Subject: Adapter card for 2.5-inch U.2 SSDs

Hello,

We sell upgrade parts to labs and small workshops that buy used server SSDs. Their desktop computers have free PCI Express slots, but nowhere to plug in a U.2 drive. We want an adapter card that carries one such drive inside the computer, and expect to sell 30,000 a year.

It must take U.2 NVMe drives up to 15 mm thick, 25 W and 200 g, over four lanes at PCI Express 3.0 speed. SATA drives of the same size should work too, with their data going by cable to the mainboard. Neither kind may need a power lead. The drives are 69.85 x 100.45 mm, with M3 holes underneath, 61.72 mm apart across and 14 and 90.6 mm from the plug end. Their connector follows SFF-8639.

The card has to fit full-height x4, x8 and x16 slots and keep to the PCI Express card envelope, so that the next slot, 20.32 mm away, stays usable. Many cases have a drive cage in the way, so keep it under 175 mm long overall.

Customers dislike noise, so no fan on the card. The case's own air should leave no more than 15 °C warmer than it came. Users fit the drive themselves on a bench with a cross-head screwdriver, and pushing it home can take 50 N.

With everything needed to mount a drive, the card should weigh no more than 55 g, which keeps the boxed product in the 100 g post band.

We assemble circuit boards for a living. Our line solders one face of a board in one pass, and we have nobody for hand soldering. The packed card must cost us no more than 9 dollars to build.

Regards

**Design reasoning**

**What the slot and the drive leave free**

Most of the outside is settled by two standards, so I start with what they leave over. The slots are 20.32 mm apart. With a 1.57 mm board there are 18.75 mm from my top face to the next card's board, and that card may have parts hanging 2.67 mm below it. That leaves 16.08 mm, and the drive takes up to 15.

So the drive has to lie flat on the board. Standing it on 3 mm spacers would let air and parts under it, but its top would be at 18 mm, inside the next card's space. Flat, a 15 mm drive clears that space by 1.08 mm. It still passes the standard's 14.47 mm component height by 0.53 mm. I can't remove that without a thinner drive.

Next, which way the drive points. Across the card would be shortest. The standard allows 111.15 mm above the finger edge, and the bottom 12.75 mm belongs to the slot. The 98.4 mm left is less than the drive's 100.45 mm, so the drive lies lengthwise.

Its plug could face the bracket or the rear. Facing the bracket would leave the PCI Express lanes about as long, and the SATA cable has to leave at the rear, so its data pairs would run the drive's whole length. I put the socket at the rear, with the SATA port in the corner behind it. The lanes then come to an estimated 85 to 120 mm. I expect that to suit 8 GT/s without a repeater chip, which the 9 dollars would hardly bear.

**Fitting it into the length**

The drive's plug sits 4.6 mm inside its end, and the socket's guide posts reach 1.7 mm forward, so the drive must start 6.3 mm back from home. That strip behind the bracket is needed anyway. To save length I put the power parts there instead of behind the socket. The seated drive ends 19.85 mm from the bracket's outer face and the nearest capacitor lead is at 12.1 mm, which gives 7.7 mm of travel. From the flange's edge to the board's rear edge the card measures 158.1 mm.

**Air and mass**

At 25 W and a 15 °C rise the air needed is 25 / (1.2 x 1005 x 15) = 0.0014 m³/s, or 1.4 l/s. A drive flat on a closed board would be cooled on one side only, so I cut a window of 48.2 x 69.5 mm under it. This also settles the mass. The window removes 48.2 x 69.5 x 1.57 mm³ of FR4, nearly 10 g. The card weighs 45 g with its drive screws, before copper and chip parts, and without the window these would take it past 55 g. The price is that the lanes must run round the opening.

The air leaves through 42 hexagonal vents in the bracket, 3.5 mm across flats. They have about 440 mm² together, so 1.4 l/s passes at 3.2 m/s.

**The edge**

A x4 edge carries all the lanes I use and fits x4, x8 and x16 slots. It also has all the slot's power contacts, which lie ahead of the key. But in a tower the card lies level with 200 g on it, and a x4 edge is gripped over only 34.3 mm. A x16 edge, 84.3 mm long, with a rear hook for the slot's retainer would hold better, and extra notches would let it into shorter slots. There, though, the rest of the edge and the hook would overhang the mainboard, and tall parts would foul them. So I end the edge at x4 length and leave out the hook. A guard tab ahead of the fingers keeps the card out of old PCI slots.

**The board**

Two copper layers would be cheapest. But the ground would then lie about 1.5 mm from the pairs, and an 85 ohm pair would be much wider than the socket's 0.8 mm contact pitch. Four layers put a plane 0.12 mm from each signal layer. Where the drive lies or slides, the top copper is all earth.

The board is 84.7 mm high, routed from FR4, with inside corners of at least 0.5 mm radius for the cutter. The drive's four screws pass through slots of 3.4 x 5.5 mm, so the socket sets the drive lengthwise and the screws only clamp it.

The slot supplies 12 V and 3.3 V but no 5 V, which SATA drives need. A small regulator makes it from 12 V. It and its chip parts come with the board's circuit. Three polymer capacitors, 6.3 mm in diameter and 5.8 mm high, serve the inlet, the regulator's output and the drive's supply. A 25 W drive draws 25 / 12 = 2.1 A, or 0.7 A in each of three socket contacts rated 1.5 A.

**Connectors without hand soldering**

Both connectors are bought surface-mount types. Solder tails alone shouldn't take the 50 N push, so each connector has brass board locks that stand in 1.2 mm plated holes, filled with paste and soldered in the same pass. The socket has two. Their legs are 0.3 x 1.15 mm, so the shear is 50 / (2 x 0.345) = 72 MPa. The push comes 3.5 mm above the board and tips the housing about its feet's rear edges, 2.5 mm behind the locks, so the legs are also pulled: 50 x 3.5 / 2.5 / 0.69 = 101 MPa. The SATA port has four, and its mouth is flush with the board's edge so that the cable's grip clears it.

**The bracket**

The bracket follows the standard's full-height outline in 0.86 mm steel, DC01, nickel plated. With 42 vents and five bends, 30,000 a year calls for a progressive die. The least web between vents is 1.25 mm, more than the sheet's thickness, so the punches leave sound metal.

For the joint to the board I compare loose angle pieces and nuts with tabs bent from the face. Tabs cost no extra pieces. The sheet holds under two turns of M3, so each tab has an extruded collar that brings the thread to 1.86 mm, almost four turns.

In a level card the drive and card weigh 2.4 N. If the slot acts as a hinge, the upper tab takes 2.6 N. Bending at its root is 2.6 x 7.2 / 0.84 = 22 MPa, far below DC01's yield of at least 140 MPa. That counts on the slot to stop the card twisting: the drive's middle is 70 mm from the bracket, and the tabs alone would see 2.4 x 70 / (2 x 0.84) = 100 MPa even if they shared it equally.

The two tabs are 38 mm apart. With 3.2 mm holes the board stays square within 0.2 / 38, or 0.3 degrees. Neither tab is near the flange, so that end stands 59 mm free until the chassis screw holds it. I estimate that a knock of 3 to 4 N there starts to bend it. That stays open: a third tab near the flange is to be worked out. The leaflet will also say to carry a loose card by its board.

One screw, M3 x 4 with a cross recess, serves both joints. Through the board it reaches 2.43 mm, enough for the drive's threads and inside the 2.67 mm allowed below the board.

**Order of assembly**

Paste goes on the lands and into the lock holes. Capacitors and chip parts are placed, then the socket and the port, and everything is soldered in one pass. The bracket's tabs slide under the board and two screws go in from above. The four drive screws are packed loose.

**Check against the brief**

- Four lanes at PCI Express 3.0 speed: to be tested.
- SATA drives: the port is provided. The 5 V regulator isn't in the model yet; it must be designed with the board's circuit, then tested under load.
- No power lead: missed at 25 W. A x16 slot can give 5.5 A at 12 V, but the standard keeps that for x16 graphics cards. A card with a x4 edge may take 2.1 A in any slot. A 25 W drive takes all of that, and more if the supply sags: 25 / 11.04 = 2.26 A at the lowest voltage allowed. That is a miss; up to 23 W is to be tested. Will the buyer accept that limit?
- x4, x8 and x16 slots: met. The x4 edge fits all three, and behind it the board stays 12.75 mm above the finger edge, on the standard's outline.
- 200 g drive: the tabs hold at 22 MPa if the slot takes the twist; the grip, 34.3 mm long in every slot, is to be tested.
- Card envelope: missed by 0.53 mm with a 15 mm drive, which still clears the next card's space by 1.08 mm. Met with drives up to 14.47 mm. Will the buyer accept the 0.53 mm, or sell the card only for thinner drives?
- Length under 175 mm: met, 158.1 mm for the card. A SATA cable's plug stands out behind that and, with its bend, has 16.9 mm left; the cable must be chosen to suit.
- No fan: met. Air rise of 15 °C: to be tested in a case.
- Drive fitted with a cross-head screwdriver: met, four screws from below.
- 50 N push: 72 MPa shear and 101 MPa tension in the locks; to be tested with the soldered joint. The user must hold the board, not the bracket: the push runs almost in line with the upper tab, which could take it alone at 50 x 5.5 / 0.84 = 327 MPa and bend. So the leaflet must show the board held by its rear edge, and the tabs need stiffening.
- Mass up to 55 g: to be weighed. The 45 g leaves out the board's copper and chip parts, an estimated 5 to 7 g, which would make 50 to 52 g.
- One soldered face, no hand soldering: met.
- 30,000 a year: the bracket's die and the single soldering pass are chosen for it.
- 9 dollars: not costed; quotes must settle it before release. The lanes without any chip, four layers, catalogue connectors, bent tabs and a single screw type serve it.

**Still open**

- Grip of the x4 edge: holds up release until it is tested.
- The bracket's free end and its tabs: hold up release until the third tab and the stiffening are worked out.
- The 5 V regulator: holds up release until it is designed and tested.
- The cost: holds up release until quotes settle it.
- The buyer's answers on 23 W and 0.53 mm: hold up release.

design.py (build123d, millimetres) builds the pieces and their assembly, and ends with product, the parts list, where each made piece names the folder of its shop programs. Its other words: bodies: what moves as one, the first standing still; joins: how the copies of a body hold; order: each copy with the way it comes from, and how far; show: about six seconds of the product at work; stands: false if it is held, hung or bolted down; mounted: what a wall, door or bench holds; beside: lies by the product; part_of: the larger machine; yearly: how many are made in a year; spec: the ratings, loads, sizes and flows of such a product; tools: tool points with their payload.

FILE: design.py
"""PCIe x4 card for one 2.5-inch U.2 or SATA drive. x runs down the bracket, y along the card, z toward its parts."""
from build123d import *


# Bracket: PCIe CEM, full height. Its outer face is y = 0 and the flange's seat is x = 0.
SHEET, BEND_R = 0.86, 0.45
OUTER_R = SHEET + BEND_R
BRACKET_L, BRACKET_W, BRACKET_TOP = 120.02, 18.42, 21.59
BRACKET_FOOT = BRACKET_TOP - BRACKET_W
TONGUE_X, TONGUE_STEP, TONGUE_R = 112.75, 4.11, 1.91
TIP_X, TIP_ANGLE, TIP_R, TIP_BEND_L = BRACKET_L - 5.07, 5, 0.8, 0.1  # the standard's lead-in at the tongue's tip
FLANGE_W, FLANGE_D, FLANGE_R = BRACKET_W, 11.43, 1.5
FLANGE_BEND_R = 0.65  # this bend lies along the strip's grain
NECK_TOP_X, NECK_FOOT_X = 5.3, 3.3
SCREW_SLOT_W, SCREW_SLOT_Y, SCREW_SLOT_R = 4.42, -5.08, 2.2
PIN_NOTCH_Z, PIN_NOTCH_W, PIN_NOTCH_D, PIN_NOTCH_FLARE = BRACKET_TOP - (10.92 + 13.97) / 2, 3.05, 4.19, 0.5
LIP_END, LIP_D, LIP_R, LIP_RUN_OUT = 100.6, 2.9, 1.0, 1.2
LIP_ROOT = BRACKET_TOP - OUTER_R
LIP_START = NECK_TOP_X + LIP_ROOT - FLANGE_W
TAB_XS, TAB_TOP = (58.9, 96.9), BRACKET_TOP - 17.15
TAB_W = 6.8  # leaves a web between relief and vent
TAB_ROOT = TAB_TOP + BEND_R
TAB_D, TAB_R, SCREW_Y = 11.3, 1.27, 7.6
THREAD, COLLAR_H = 3.0, 1.0
RELIEF_W, RELIEF_FLARE, RELIEF_R, CORNER_R = 1.2, 1.0, 1.0, SHEET / 2
RELIEF_D = 0.45  # reaches past the bend
VENT_AF, VENT_R, VENT_X, VENT_COLUMNS, COLUMN_PITCH, ROW_PITCH = 3.5, 0.5, 18.1, 17, 4.34, 4.75
VENT_Z = 12.3  # the lowest row stays one thickness clear of the tab's bend
VENTS = [(VENT_X + column * COLUMN_PITCH, VENT_Z + row * ROW_PITCH)
         for column in range(VENT_COLUMNS) for row in ((-1, 0, 1) if column % 2 else (-0.5, 0.5))]

# Board: PCIe CEM x4 edge, which leaves the mainboard behind a short slot free
BOARD_T, BOARD_R = 1.57, 0.5
BOARD_TOP_X, BOARD_FOOT_X, EDGE_X = 20.2, 92.11, 104.86
KEY_Y, KEY_W, KEY_D = 59.05, 1.9, 8.4
BOARD_FRONT, EDGE_START, EDGE_END, BOARD_REAR = KEY_Y - 57.15, KEY_Y - 12.15, KEY_Y + 22.15, KEY_Y + 87.6
EDGE_CHAMFER, BEVEL_ANGLE, BEVEL_D = 0.5, 20, 1.2
EAR_X, EAR_L = EDGE_X - 4.5, 15.0  # carries the lower screw and ends on the standard's outline
GUARD_L, GUARD_GAP = 8.0, 3.65  # keeps the card out of PCI slots
WINDOW_W, WINDOW_FRONT, WINDOW_REAR = 48.2, 32.5, 102.0
SCREW_HOLE = 3.2  # close holes, which square the board on the bracket
DRIVE_SLOT_W, DRIVE_SLOT_L = 3.4, 5.5
SCREWS = [(x, SCREW_Y) for x in TAB_XS]
HEAD_D, HEAD_H, SCREW_L = 5.6, 2.4, 4.0  # ISO 7045 M3 x 4

# Polymer capacitors behind the bracket: 12 V inlet, regulator output, drive supply. Their earth leads face the drive.
CANS, CAN_TURN = [(x, 8.4) for x in (90.3, 83.1, 51.7)], 90
CAN_D, CAN_H, CAN_BEAD_Z, CAN_SEAT_W, CAN_SEAT_H, CAN_RIM_H = 6.3, 5.8, 2.2, 6.6, 0.8, 1.5
LEAD_W, LEAD_GAP, LEAD_SPAN = 0.65, 1.8, 7.4

# Drive seat: SFF-8201 (2.5 inch), with the plug where SFF-8223 puts it. The user fits the drive.
DRIVE_X, DRIVE_END = 55.4, 120.3
DRIVE_HOLES = [(DRIVE_X + side * 61.72 / 2, DRIVE_END - back) for side in (-1, 1) for back in (14.0, 90.6)]
PLUG_OFFSET, PLUG_Z, PLUG_D = 4.8, 3.5, 4.6  # off the drive's middle, over its underside, and into its end
LOOSE_SCREWS = [(46 + 8 * k, BOARD_REAR + 3, HEAD_D / 2) for k in range(4)]  # packed with the card; they enter the drive by 2.4

# U.2 socket: SFF-8639. Its origin is on the board, under the middle of the mating face.
SOCKET_AT = (DRIVE_X + PLUG_OFFSET, DRIVE_END - PLUG_D)
SOCKET_W, SOCKET_D, SOCKET_UNDER, SOCKET_TOP = 36.2, 8.2, 1.7, 5.8
SLOT_W, SLOT_H, SLOT_LEAD = 33.8, 1.4, 0.2
SLOT_D = 5.4
SLOT_KEY_W, SLOT_KEY_H = 5.1, 1.2  # takes the plug's key, 2.4 thick with the tongue
KEY_BUMP_W, KEY_BUMP_D, KEY_BUMP_H = 6.0, 7.0, 1.1
POST_W, POST_H, POST_Z, POST_LEAD, POST_TAPER = 2.1, 1.9, 3.1, 1.7, 22
FOOT_SPAN, FOOT_W, FOOT_Y, FOOT_D, FOOT_H = 46.8, 6.2, 5.0, 4.0, 2.8
WIDE_PITCH, FINE_PITCH, WIDE_W, FINE_W, STRIP = 1.27, 0.8, 0.6, 0.35, 0.2
WIDE_XS = [(k - 12.5) * WIDE_PITCH for k in (*range(7), *range(11, 26))]  # S1 to S7, P1 to P15
SLOT_KEY_X = (WIDE_XS[6] + WIDE_XS[7]) / 2
KEY_XS = [SLOT_KEY_X + (k - 2.5) * FINE_PITCH for k in range(6)]  # E1 to E6
FINE_XS = [(k - 19.5) * FINE_PITCH for k in range(40)]  # E7 to E16, S8 to S28, E17 to E25
TIP_OFF, CROWN_OFF, BEAM_OFF = 0.9, 0.4, 1.25  # from the slot's middle: the 1.23 plug pushes each crown back 0.3
BEAM_YS = (0.8, 1.8, 3.4)  # tip, crown and knee
POCKET_H, POCKET_PLAY, POCKET_LIP = 0.55, 0.1, 0.6
FRONT_ROW, REAR_ROW, TAIL_L = 8.0, 15.2, 1.4  # both rows come down behind the housing
SOCKET_LOCKS = [(side * 22.0, 6.5) for side in (-1, 1)]

# Board locks of both connectors: the head holds the housing down, and the forked leg centres it in a plated hole
LOCK_T, LOCK_L, LOCK_H, LOCK_POCKET = 0.3, 2.4, 3.1, (1.2, 0.8, 1.0)
LOCK_SHOULDER, LOCK_LEG, LOCK_LEG_L, LOCK_FORK, LOCK_FORK_L, LOCK_LEAD = 1.2, 1.15, 2.2, 0.35, 1.7, 0.25
LOCK_HOLE, LOCK_RING, STANDOFF = 1.2, 1.8, 0.4  # the housings stand clear of the rings' solder

# Data port: Serial ATA, 7 contacts. Its origin is on the board, under the middle of its back.
PORT_AT = (29.2, 134.6)
PORT_W, PORT_H, PORT_FOOT_H = 17.0, 4.6, 2.6
PORT_D = BOARD_REAR - PORT_AT[1]  # its mouth is flush with the board's edge, which the cable's grip must clear
PORT_WALL_Y, PORT_WALL_D, PORT_SLOPE, PORT_BAY = 2.4, 4.6, 1.7, (10.2, 3.0, 3.4)
ARM_W, GUIDE_H, GUIDE_POCKET, GUIDE_PITCH = 1.5, 3.2, (0.7, 2.6, 2.0), 4.0
BLADE_W, BLADE_T, BLADE_Z, BLADE_KEY = 10.41, 1.23, 2.4, 1.15
BLADE_X = -BLADE_KEY / 2  # the contacts lie in the middle of the face beside the key
PORT_XS = [(3 - k) * WIDE_PITCH for k in range(7)]
PORT_ROW = 0.3
PORT_LOCK_XS, PORT_LOCK_YS = (-6.4, 6.4), (1.3, 5.6)  # the pair toward the mouth takes the cable's leverage
PORT_LOCKS = [(x, y) for x in PORT_LOCK_XS for y in PORT_LOCK_YS]

LOCK_HOLES = [(at[0] + x, at[1] + y) for at, locks in ((SOCKET_AT, SOCKET_LOCKS), (PORT_AT, PORT_LOCKS)) for x, y in locks]
ON_FLOOR, FROM_FACE = (Align.CENTER, Align.MIN, Align.MIN), (Align.CENTER, Align.MIN, Align.CENTER)
STANDING, HANGING = (Align.CENTER, Align.CENTER, Align.MIN), (Align.CENTER, Align.CENTER, Align.MAX)

# Outlines, as corners (a, b, radius). The bracket's two long edges run from the flange to the tongue.
TOP_EDGE = [(FLANGE_BEND_R, FLANGE_W, 0), (NECK_TOP_X, FLANGE_W, CORNER_R), (LIP_START, LIP_ROOT, 0), (LIP_END, LIP_ROOT, 0),
            (LIP_END, LIP_ROOT - RELIEF_D, CORNER_R), (LIP_END + RELIEF_W, LIP_ROOT - RELIEF_D, RELIEF_R),
            (LIP_END + RELIEF_W + RELIEF_FLARE, BRACKET_TOP, CORNER_R), (TONGUE_X - TONGUE_STEP, BRACKET_TOP, 1),
            (TONGUE_X, BRACKET_TOP - TONGUE_STEP, 1), (BRACKET_L, BRACKET_TOP - TONGUE_STEP, TONGUE_R)]
TAB_RELIEF = [(TAB_W / 2, TAB_ROOT, 0), (TAB_W / 2, TAB_ROOT + RELIEF_D, CORNER_R),
              (TAB_W / 2 + RELIEF_W, TAB_ROOT + RELIEF_D, RELIEF_R), (TAB_W / 2 + RELIEF_W + RELIEF_FLARE, BRACKET_FOOT, CORNER_R)]
FOOT_EDGE = [(FLANGE_BEND_R, 0, 0), (NECK_FOOT_X, 0, 1), (NECK_FOOT_X + BRACKET_FOOT, BRACKET_FOOT, 1),
             *[(x + side * off, z, r) for x in TAB_XS for side in (-1, 1) for off, z, r in TAB_RELIEF[::side]],
             (TONGUE_X - TONGUE_STEP, BRACKET_FOOT, 1), (TONGUE_X, BRACKET_FOOT + TONGUE_STEP, 1),
             (BRACKET_L, BRACKET_FOOT + TONGUE_STEP, TONGUE_R)]
SCREW_SLOT_END = BRACKET_FOOT + SCREW_SLOT_W / 2
SCREW_SLOT_NEAR, SCREW_SLOT_FAR = SCREW_SLOT_Y + SCREW_SLOT_W / 2, SCREW_SLOT_Y - SCREW_SLOT_W / 2
FLANGE = [(-FLANGE_BEND_R, 0, 0), (SCREW_SLOT_NEAR, 0, CORNER_R), (SCREW_SLOT_NEAR, SCREW_SLOT_END, SCREW_SLOT_R),
          (SCREW_SLOT_FAR, SCREW_SLOT_END, SCREW_SLOT_R), (SCREW_SLOT_FAR, 0, CORNER_R), (-FLANGE_D, 0, FLANGE_R),
          (-FLANGE_D, PIN_NOTCH_Z - PIN_NOTCH_W / 2 - PIN_NOTCH_FLARE, 1), (PIN_NOTCH_D - FLANGE_D, PIN_NOTCH_Z - PIN_NOTCH_W / 2, 0.8),
          (PIN_NOTCH_D - FLANGE_D, PIN_NOTCH_Z + PIN_NOTCH_W / 2, 0.8), (-FLANGE_D, PIN_NOTCH_Z + PIN_NOTCH_W / 2 + PIN_NOTCH_FLARE, 1),
          (-FLANGE_D, FLANGE_W, FLANGE_R), (-FLANGE_BEND_R, FLANGE_W, 0)]
LIP = [(LIP_START + LIP_RUN_OUT, OUTER_R, 0), (LIP_START + LIP_RUN_OUT, LIP_D, LIP_R), (LIP_END, LIP_D, LIP_R), (LIP_END, OUTER_R, 0)]
TAB = [(-TAB_W / 2, OUTER_R, 0), (-TAB_W / 2, TAB_D, TAB_R), (TAB_W / 2, TAB_D, TAB_R), (TAB_W / 2, OUTER_R, 0)]
GUARD_END = EDGE_START - GUARD_GAP
BOARD = [(BOARD_TOP_X, BOARD_FRONT, 1), (EAR_X, BOARD_FRONT, 1), (EAR_X, BOARD_FRONT + EAR_L, 1), (BOARD_FOOT_X, BOARD_FRONT + EAR_L, 1),
         (BOARD_FOOT_X, GUARD_END - GUARD_L, 1), (EAR_X, GUARD_END - GUARD_L, BOARD_R), (EAR_X, GUARD_END, BOARD_R),
         (BOARD_FOOT_X, GUARD_END, 1.8), (BOARD_FOOT_X, EDGE_START, 1.8), (EDGE_X, EDGE_START, 0), (EDGE_X, EDGE_END, 0),
         (BOARD_FOOT_X, EDGE_END, 1.8), (BOARD_FOOT_X, BOARD_REAR, 1), (BOARD_TOP_X, BOARD_REAR, 1)]


def rounded(corners):
    """A polygon with a radius at each corner that has one."""
    with BuildSketch() as shape:
        with BuildLine():
            Polyline([corner[:2] for corner in corners], close=True)
        make_face()
        for a, b, radius in corners:
            if radius:
                fillet(shape.vertices().sort_by_distance((a, b, 0))[0], radius)
    return shape.sketch


def bend_section(toward, radius=BEND_R):
    """The section of a 90 degree bend about the origin, in the quarter that lies toward (+-1, +-1)."""
    outer = radius + SHEET
    with BuildSketch() as section:
        Circle(outer)
        Circle(radius, mode=Mode.SUBTRACT)
        with Locations(Vector(toward) * outer / 2):
            Rectangle(outer, outer, mode=Mode.INTERSECT)
    return section.sketch


def make_bracket():
    with BuildPart() as bracket:
        with BuildSketch(Plane.XZ):  # face with its vents
            add(rounded(FOOT_EDGE + TOP_EDGE[::-1]))
            with BuildSketch(mode=Mode.PRIVATE) as vent:
                RegularPolygon(VENT_AF / 2, 6, major_radius=False)
                fillet(vent.vertices(), VENT_R)
            with Locations(VENTS):
                add(vent.sketch, mode=Mode.SUBTRACT)
        extrude(amount=SHEET, dir=(0, 1, 0))
        kink = Axis((TIP_X, -TIP_R, 0), (0, 0, -1))  # the tongue's tip leans outward, to the flange's side
        tip = Pos(-TIP_BEND_L, 0) * split(bisect_by=Plane.YZ.offset(TIP_X + TIP_BEND_L), mode=Mode.PRIVATE)
        split(bisect_by=Plane.YZ.offset(TIP_X), keep=Keep.BOTTOM)
        revolve(bracket.faces().sort_by(Axis.X)[-1], kink, TIP_ANGLE)
        add(tip.rotate(kink, TIP_ANGLE))
        with BuildSketch(Pos(FLANGE_BEND_R, -FLANGE_BEND_R)):  # flange for the chassis screw
            add(bend_section((-1, 1), FLANGE_BEND_R))
        extrude(amount=FLANGE_W, dir=(0, 0, 1))
        with BuildSketch(Plane.YZ):
            add(rounded(FLANGE))
        extrude(amount=SHEET, dir=(-1, 0, 0))
        lip_start = Plane.YZ.shift_origin((0, OUTER_R, LIP_ROOT)).offset(LIP_START)
        with BuildSketch(lip_start):  # stiffening lip
            add(bend_section((-1, 1)))
        extrude(amount=LIP_END - LIP_START, dir=(1, 0, 0))
        corner = lip_start * Pos(-OUTER_R, OUTER_R) * Face.make_rect(2 * OUTER_R, 2 * OUTER_R)  # the neck's slant runs on round the bend
        add(Solid.extrude_linear_with_rotation(corner, lip_start.origin, (LIP_RUN_OUT, 0, 0), -90), mode=Mode.SUBTRACT)
        with BuildSketch(Plane.XY.offset(BRACKET_TOP)):
            add(rounded(LIP))
        extrude(amount=SHEET, dir=(0, 0, -1))
        with BuildSketch(*[Plane.YZ.shift_origin((0, OUTER_R, TAB_ROOT)).offset(x) for x in TAB_XS]):  # tabs under the board
            add(bend_section((-1, -1)))
        extrude(amount=TAB_W / 2, both=True)
        with BuildSketch(*[Pos(x, 0, TAB_TOP) for x in TAB_XS]):
            add(rounded(TAB))
        extrude(amount=SHEET, dir=(0, 0, -1))
        with Locations([(x, y, TAB_TOP) for x, y in SCREWS]):  # extruded collars, tapped M3
            Cylinder((THREAD + SHEET) / 2, SHEET + COLLAR_H, align=HANGING)
            Hole(THREAD / 2, SHEET + COLLAR_H)
    return bracket.part


def board_outline():
    with BuildSketch() as outline:
        add(rounded(BOARD))
        with Locations((EDGE_X, KEY_Y)):
            SlotOverall(2 * KEY_D, KEY_W, mode=Mode.SUBTRACT)
        chamfer(outline.vertices().group_by(Axis.X)[-1], EDGE_CHAMFER)
        with Locations((DRIVE_X, (WINDOW_FRONT + WINDOW_REAR) / 2)):
            RectangleRounded(WINDOW_W, WINDOW_REAR - WINDOW_FRONT, BOARD_R, mode=Mode.SUBTRACT)
    return outline.sketch


def make_board():
    with BuildPart() as board:
        extrude(board_outline(), BOARD_T, dir=(0, 0, 1))
        with BuildSketch():
            with Locations(DRIVE_HOLES):
                SlotOverall(DRIVE_SLOT_L, DRIVE_SLOT_W, rotation=90)
        extrude(amount=BOARD_T, mode=Mode.SUBTRACT)
        with Locations(SCREWS):
            Hole(SCREW_HOLE / 2)
        with Locations(LOCK_HOLES):
            Hole(LOCK_HOLE / 2)
        with BuildSketch(Plane.XZ):  # lead-in bevel on both faces of the card edge
            for z, side in ((0, -1), (BOARD_T, 1)):
                with Locations(Location((EDGE_X - BEVEL_D, z), -side * BEVEL_ANGLE)):
                    Rectangle(2 * BEVEL_D, BOARD_T, align=(Align.MIN, Align.MIN if side > 0 else Align.MAX))
        extrude(amount=BOARD_REAR, dir=(0, 1, 0), mode=Mode.SUBTRACT)
    return board.part


def contact_row(path, width, xs):
    """Strips that follow a path of (y, z), one at each x."""
    with BuildPart() as contact:
        with BuildSketch(Plane.YZ):
            with BuildLine():
                FilletPolyline(path, radius=1.5 * STRIP)
            trace(line_width=STRIP)
        extrude(amount=width / 2, both=True)
    return [Pos(x, 0, 0) * contact.part for x in xs]


def beam(middle, side):
    """A contact spring from its tip over its crown to its root, above (1) or below (-1) the plug."""
    return [(y, middle + side * off) for y, off in zip(BEAM_YS, (TIP_OFF, CROWN_OFF, BEAM_OFF))]


def make_socket_contacts():
    heel, sole = FRONT_ROW + TAIL_L / 2, STRIP / 2
    rows = []
    for middle, width, xs in ((PLUG_Z, WIDE_W, WIDE_XS), (PLUG_Z - SLOT_KEY_H, FINE_W, KEY_XS)):
        rows += contact_row([*beam(middle, -1), (heel, middle - BEAM_OFF), (heel, sole), (heel - TAIL_L, sole)], width, xs)
    tail = [(SOCKET_D + 0.5, PLUG_Z + BEAM_OFF), (REAR_ROW - TAIL_L / 2, sole), (REAR_ROW + TAIL_L / 2, sole)]
    return Compound(rows + contact_row(beam(PLUG_Z, 1) + tail, FINE_W, FINE_XS))


def make_board_lock():
    with BuildPart() as lock:
        with Locations((0, 0, LOCK_SHOULDER)):
            Box(LOCK_T, LOCK_L, LOCK_H - LOCK_SHOULDER, align=STANDING)
            Box(LOCK_T, LOCK_LEG, LOCK_SHOULDER + LOCK_LEG_L, align=HANGING)
        chamfer(lock.edges().filter_by(Axis.X).group_by(Axis.Z)[0], LOCK_LEAD)
        with Locations((0, 0, -LOCK_LEG_L)):
            Box(LOCK_T, LOCK_FORK, LOCK_FORK_L, align=STANDING, mode=Mode.SUBTRACT)
    return lock.part


def locks_at(places):
    return Compound([Pos(x, y) * make_board_lock() for x, y in places])

def make_socket_housing():
    with BuildPart() as housing:
        with Locations((0, 0, SOCKET_UNDER)):
            Box(SOCKET_W, SOCKET_D, SOCKET_TOP - SOCKET_UNDER, align=ON_FLOOR)
        with Locations((SLOT_KEY_X, 0, SOCKET_UNDER - KEY_BUMP_H)):
            Box(KEY_BUMP_W, KEY_BUMP_D, KEY_BUMP_H, align=ON_FLOOR)
        with Locations([(side * (FOOT_SPAN - FOOT_W) / 2, FOOT_Y, 0) for side in (-1, 1)]):  # a foot at each end; the tails lie free between them
            Box(FOOT_W, FOOT_D, FOOT_H, align=ON_FLOOR)
        with Locations(SOCKET_LOCKS):  # room for the locks' solder, and a pocket across each head
            Box(LOCK_RING, LOCK_L, STANDOFF, align=STANDING, mode=Mode.SUBTRACT)
            with Locations((0, 0, FOOT_H)):
                Box(*LOCK_POCKET, mode=Mode.SUBTRACT)
        with BuildSketch(Plane.XZ) as posts:  # guide posts with pointed lead-ins
            with Locations([(side * (SOCKET_W + POST_W) / 2, POST_Z) for side in (-1, 1)]):
                Rectangle(POST_W, POST_H)
        extrude(amount=-SOCKET_D)
        extrude(posts.sketch, POST_LEAD, taper=POST_TAPER)
        with BuildSketch(Plane.XZ):  # slot for the drive's plug, with its key
            with Locations((0, PLUG_Z)):
                Rectangle(SLOT_W, SLOT_H)
            with Locations((SLOT_KEY_X, PLUG_Z - SLOT_KEY_H)):
                Rectangle(SLOT_KEY_W, SLOT_H)
        extrude(amount=-SLOT_D, mode=Mode.SUBTRACT)
        chamfer(housing.edges(Select.LAST).group_by(Axis.Y)[0], SLOT_LEAD)
        for middle, side, width, xs in ((PLUG_Z, -1, WIDE_W, WIDE_XS), (PLUG_Z - SLOT_KEY_H, -1, FINE_W, KEY_XS), (PLUG_Z, 1, FINE_W, FINE_XS)):
            with Locations([(x, 0, middle + side * BEAM_OFF) for x in xs]):  # a pocket for each spring, open to the face and the slot
                Box(width + POCKET_PLAY, SLOT_D, POCKET_H, align=FROM_FACE, mode=Mode.SUBTRACT)
            with Locations([(x, POCKET_LIP, middle + side * SLOT_H / 2) for x in xs]):
                Box(width + POCKET_PLAY, SLOT_D - POCKET_LIP, 2 * POCKET_H, align=FROM_FACE, mode=Mode.SUBTRACT)
        add([make_socket_contacts(), locks_at(SOCKET_LOCKS)], mode=Mode.SUBTRACT)
    return housing.part


def make_port_contacts():
    level, heel = BLADE_Z + (BLADE_T - STRIP) / 2, PORT_ROW + TAIL_L / 2
    return Compound(contact_row([(PORT_D - 0.6, level), (heel, level), (heel, STRIP / 2), (heel - TAIL_L, STRIP / 2)], WIDE_W, PORT_XS))


def make_port_housing():
    half, mouth = PORT_W / 2, PORT_WALL_Y + PORT_WALL_D
    with BuildPart() as housing:
        Box(PORT_W, mouth, PORT_FOOT_H, align=ON_FLOOR)
        with BuildSketch(Plane.XZ.offset(-PORT_WALL_Y)):  # wall that stops the cable's plug
            Polygon((-half, 0), (half - ARM_W, 0), (half - ARM_W, PORT_H - PORT_SLOPE), (half - ARM_W - PORT_SLOPE, PORT_H), (-half, PORT_H), align=None)
        extrude(amount=-PORT_WALL_D)
        Box(*PORT_BAY, align=ON_FLOOR, mode=Mode.SUBTRACT)  # bay for the tails
        for side, height in ((-1, PORT_H), (1, GUIDE_H)):  # arms that guide it
            with Locations((side * (half - ARM_W / 2), PORT_WALL_Y, 0)):
                Box(ARM_W, PORT_D - PORT_WALL_Y, height, align=ON_FLOOR)
        with Locations((half - ARM_W / 2, (PORT_WALL_Y + PORT_D) / 2, GUIDE_H)):
            with GridLocations(0, GUIDE_PITCH, 1, 2):
                Box(*GUIDE_POCKET, mode=Mode.SUBTRACT)
        with Locations([(x, 0) for x in PORT_LOCK_XS]):  # room for the locks' solder
            Box(LOCK_RING, mouth, STANDOFF, align=ON_FLOOR, mode=Mode.SUBTRACT)
        with BuildSketch(Plane.XZ.offset(-mouth)):  # L-shaped blade
            with Locations((BLADE_X, BLADE_Z)):
                Rectangle(BLADE_W, BLADE_T)
            with Locations((BLADE_X + (BLADE_KEY - BLADE_W) / 2, BLADE_Z + BLADE_T / 2)):
                Rectangle(BLADE_KEY, 2 * BLADE_KEY)
        extrude(amount=mouth - PORT_D)
        add([make_port_contacts(), locks_at(PORT_LOCKS)], mode=Mode.SUBTRACT)
    return housing.part


def make_capacitor():
    with BuildPart() as can:
        with Locations((0, 0, CAN_SEAT_H)):
            Cylinder(CAN_D / 2, CAN_H - CAN_SEAT_H, align=STANDING)
        fillet(can.edges().filter_by(GeomType.CIRCLE), 0.4)
        with Locations((0, 0, CAN_BEAD_Z)):  # bead that holds the seal
            Torus(CAN_D / 2 + 0.2, 0.45, mode=Mode.SUBTRACT)
        with PolarLocations(LEAD_GAP / 2, 2):
            Box(LEAD_W, LEAD_W, CAN_SEAT_H, align=(Align.MIN, Align.CENTER, Align.MIN))
            Box((LEAD_SPAN - LEAD_GAP) / 2, LEAD_W, STRIP, align=(Align.MIN, Align.CENTER, Align.MIN))
    return can.part


def make_capacitor_seat():
    with BuildPart() as seat:
        Box(CAN_SEAT_W, CAN_SEAT_W, CAN_RIM_H, align=STANDING)
        chamfer(seat.edges().filter_by(Axis.Z).group_by(Axis.X)[0], 1)  # marks the plus lead
        with Locations((0, 0, CAN_SEAT_H)):
            Cylinder(CAN_D / 2, CAN_RIM_H, align=STANDING, mode=Mode.SUBTRACT)
        add(make_capacitor(), mode=Mode.SUBTRACT)
    return seat.part


def make_screw():
    with BuildPart() as screw:
        Cylinder(HEAD_D / 2, HEAD_H, align=STANDING)
        fillet(screw.edges().sort_by(Axis.Z)[-1], 1.3)
        Cylinder(THREAD / 2, SCREW_L, align=HANGING)
        chamfer(screw.edges().sort_by(Axis.Z)[0], 0.35)
        with BuildSketch(Plane.XY.offset(HEAD_H)):  # cross recess
            Rectangle(3, 0.7)
            Rectangle(0.7, 3)
        extrude(amount=-1.5, taper=8, mode=Mode.SUBTRACT)
    return screw.part


if __name__ == "__main__":
    on_board = Pos(0, 0, TAB_TOP + BOARD_T)
    socket, port = on_board * Pos(SOCKET_AT), on_board * Pos(PORT_AT)
    cans = [on_board * Location(at, CAN_TURN) for at in CANS]
    capacitor, seat, screw = make_capacitor(), make_capacitor_seat(), make_screw()
    assembly = Compound(children=[
        Location() * make_bracket(),  # Bracket-1
        Pos(0, 0, TAB_TOP) * make_board(),  # Circuit board-1
        socket * make_socket_housing(),  # U2 socket-1
        socket * make_socket_contacts(),  # U2 socket contacts-1
        socket * locks_at(SOCKET_LOCKS),  # U2 socket locks-1
        port * make_port_housing(),  # SATA port-1
        port * make_port_contacts(),  # SATA port contacts-1
        port * locks_at(PORT_LOCKS),  # SATA port locks-1
        *[place * capacitor for place in cans],  # Capacitor
        *[place * seat for place in cans],  # Capacitor seat
        *[on_board * Pos(at) * screw for at in SCREWS],  # Bracket screw
        *[Location(at, (90, 0, 0)) * screw for at in LOOSE_SCREWS],  # Drive screw
    ])

SOCKET = "U.2 receptacle SFF-8639, 68 contacts, right angle, surface mount, 30 V 1.5 A a contact"
PORT = "SATA data connector, 7 contacts, right angle, surface mount"
CAPACITOR = "polymer aluminium capacitor 100 uF 16 V, 25 milliohm, surface mount, 6.3 x 5.8"
DRIVE_SCREWS = [f"Drive screw-{n + 1}" for n in range(len(LOOSE_SCREWS))]
product = {
    "name": "PCIe to U.2 drive adapter card",
    "yearly": 30000,
    "pieces": {
        "Bracket": {"folder": "bracket", "material": "steel DC01", "finish": "nickel"},
        "Circuit board": {"folder": "board", "material": "FR4", "finish": "#38393b plastic"},  # black solder mask
        "U2 socket": {"bought": SOCKET, "material": "LCP V0", "finish": "black plastic", "grams": 2.0},
        "U2 socket contacts": {"bought": SOCKET, "material": "phosphor bronze", "finish": "gold", "grams": 0.8},  # the tails are tinned
        "U2 socket locks": {"bought": SOCKET, "material": "brass C260", "finish": "tin", "grams": 0.05},
        "SATA port": {"bought": PORT, "material": "LCP V0", "finish": "black plastic", "grams": 0.8},
        "SATA port contacts": {"bought": PORT, "material": "brass C260", "finish": "tin", "grams": 0.1},  # the blades are gilt
        "SATA port locks": {"bought": PORT, "material": "brass C260", "finish": "tin", "grams": 0.05},
        "Capacitor": {"bought": CAPACITOR, "material": "aluminium", "finish": "aluminium", "grams": 0.3},  # with its tinned leads
        "Capacitor seat": {"bought": CAPACITOR, "material": "PPS", "finish": "black plastic", "grams": 0.05},
        "Bracket screw": {"bought": "ISO7045 M3x4"},
        "Drive screw": {"bought": "ISO7045 M3x4"},
    },
    "bodies": {"card": []},
    "joins": [[copy, "Circuit board-1", "solder"] for copy in (
        "U2 socket contacts-1", "U2 socket locks-1", "SATA port contacts-1", "SATA port locks-1", "Capacitor-1", "Capacitor-2", "Capacitor-3")],
    "order": [
        {"put": ["Circuit board-1"]},
        *[{"put": [f"Capacitor-{n}", f"Capacitor seat-{n}"], "from": [0, 0, 1], "travel": 15} for n in (1, 2, 3)],
        {"put": ["U2 socket-1", "U2 socket contacts-1", "U2 socket locks-1"], "from": [0, 0, 1], "travel": 15},
        {"put": ["SATA port-1", "SATA port contacts-1", "SATA port locks-1"], "from": [0, 0, 1], "travel": 15},
        {"put": ["Bracket-1"], "from": [0, -1, 0], "travel": 25},
        {"put": ["Bracket screw-1", "Bracket screw-2"], "from": [0, 0, 1], "travel": 25},
        {"put": DRIVE_SCREWS, "from": [0, 0, 1], "travel": 25},
    ],
    "show": [{"light": False, "seconds": 1.5}, {"light": True, "seconds": 4.5}],
    "stands": False,
    "mounted": ["Bracket-1"],  # the slot also holds the board's edge
    "beside": DRIVE_SCREWS,
    "part_of": "computer",
    "spec": {
        "mates": [["Circuit board-1", "PCIe card"], ["Bracket-1", "PCIe bracket"],
                  ["U2 socket-1", "SFF-8639"], ["SATA port-1", "Serial ATA data"]],
        "swap": {"pull": [-1, 0, 0], "grip": "Bracket-1", "tools": True},
        "air": {"in": [0, 1, 0], "watts": 25, "rise": 15},  # the watts here and below are a U.2 drive's; beside it the card takes 0.15
        "volts": 12, "watts": 25, "grams": 45,
    },
}
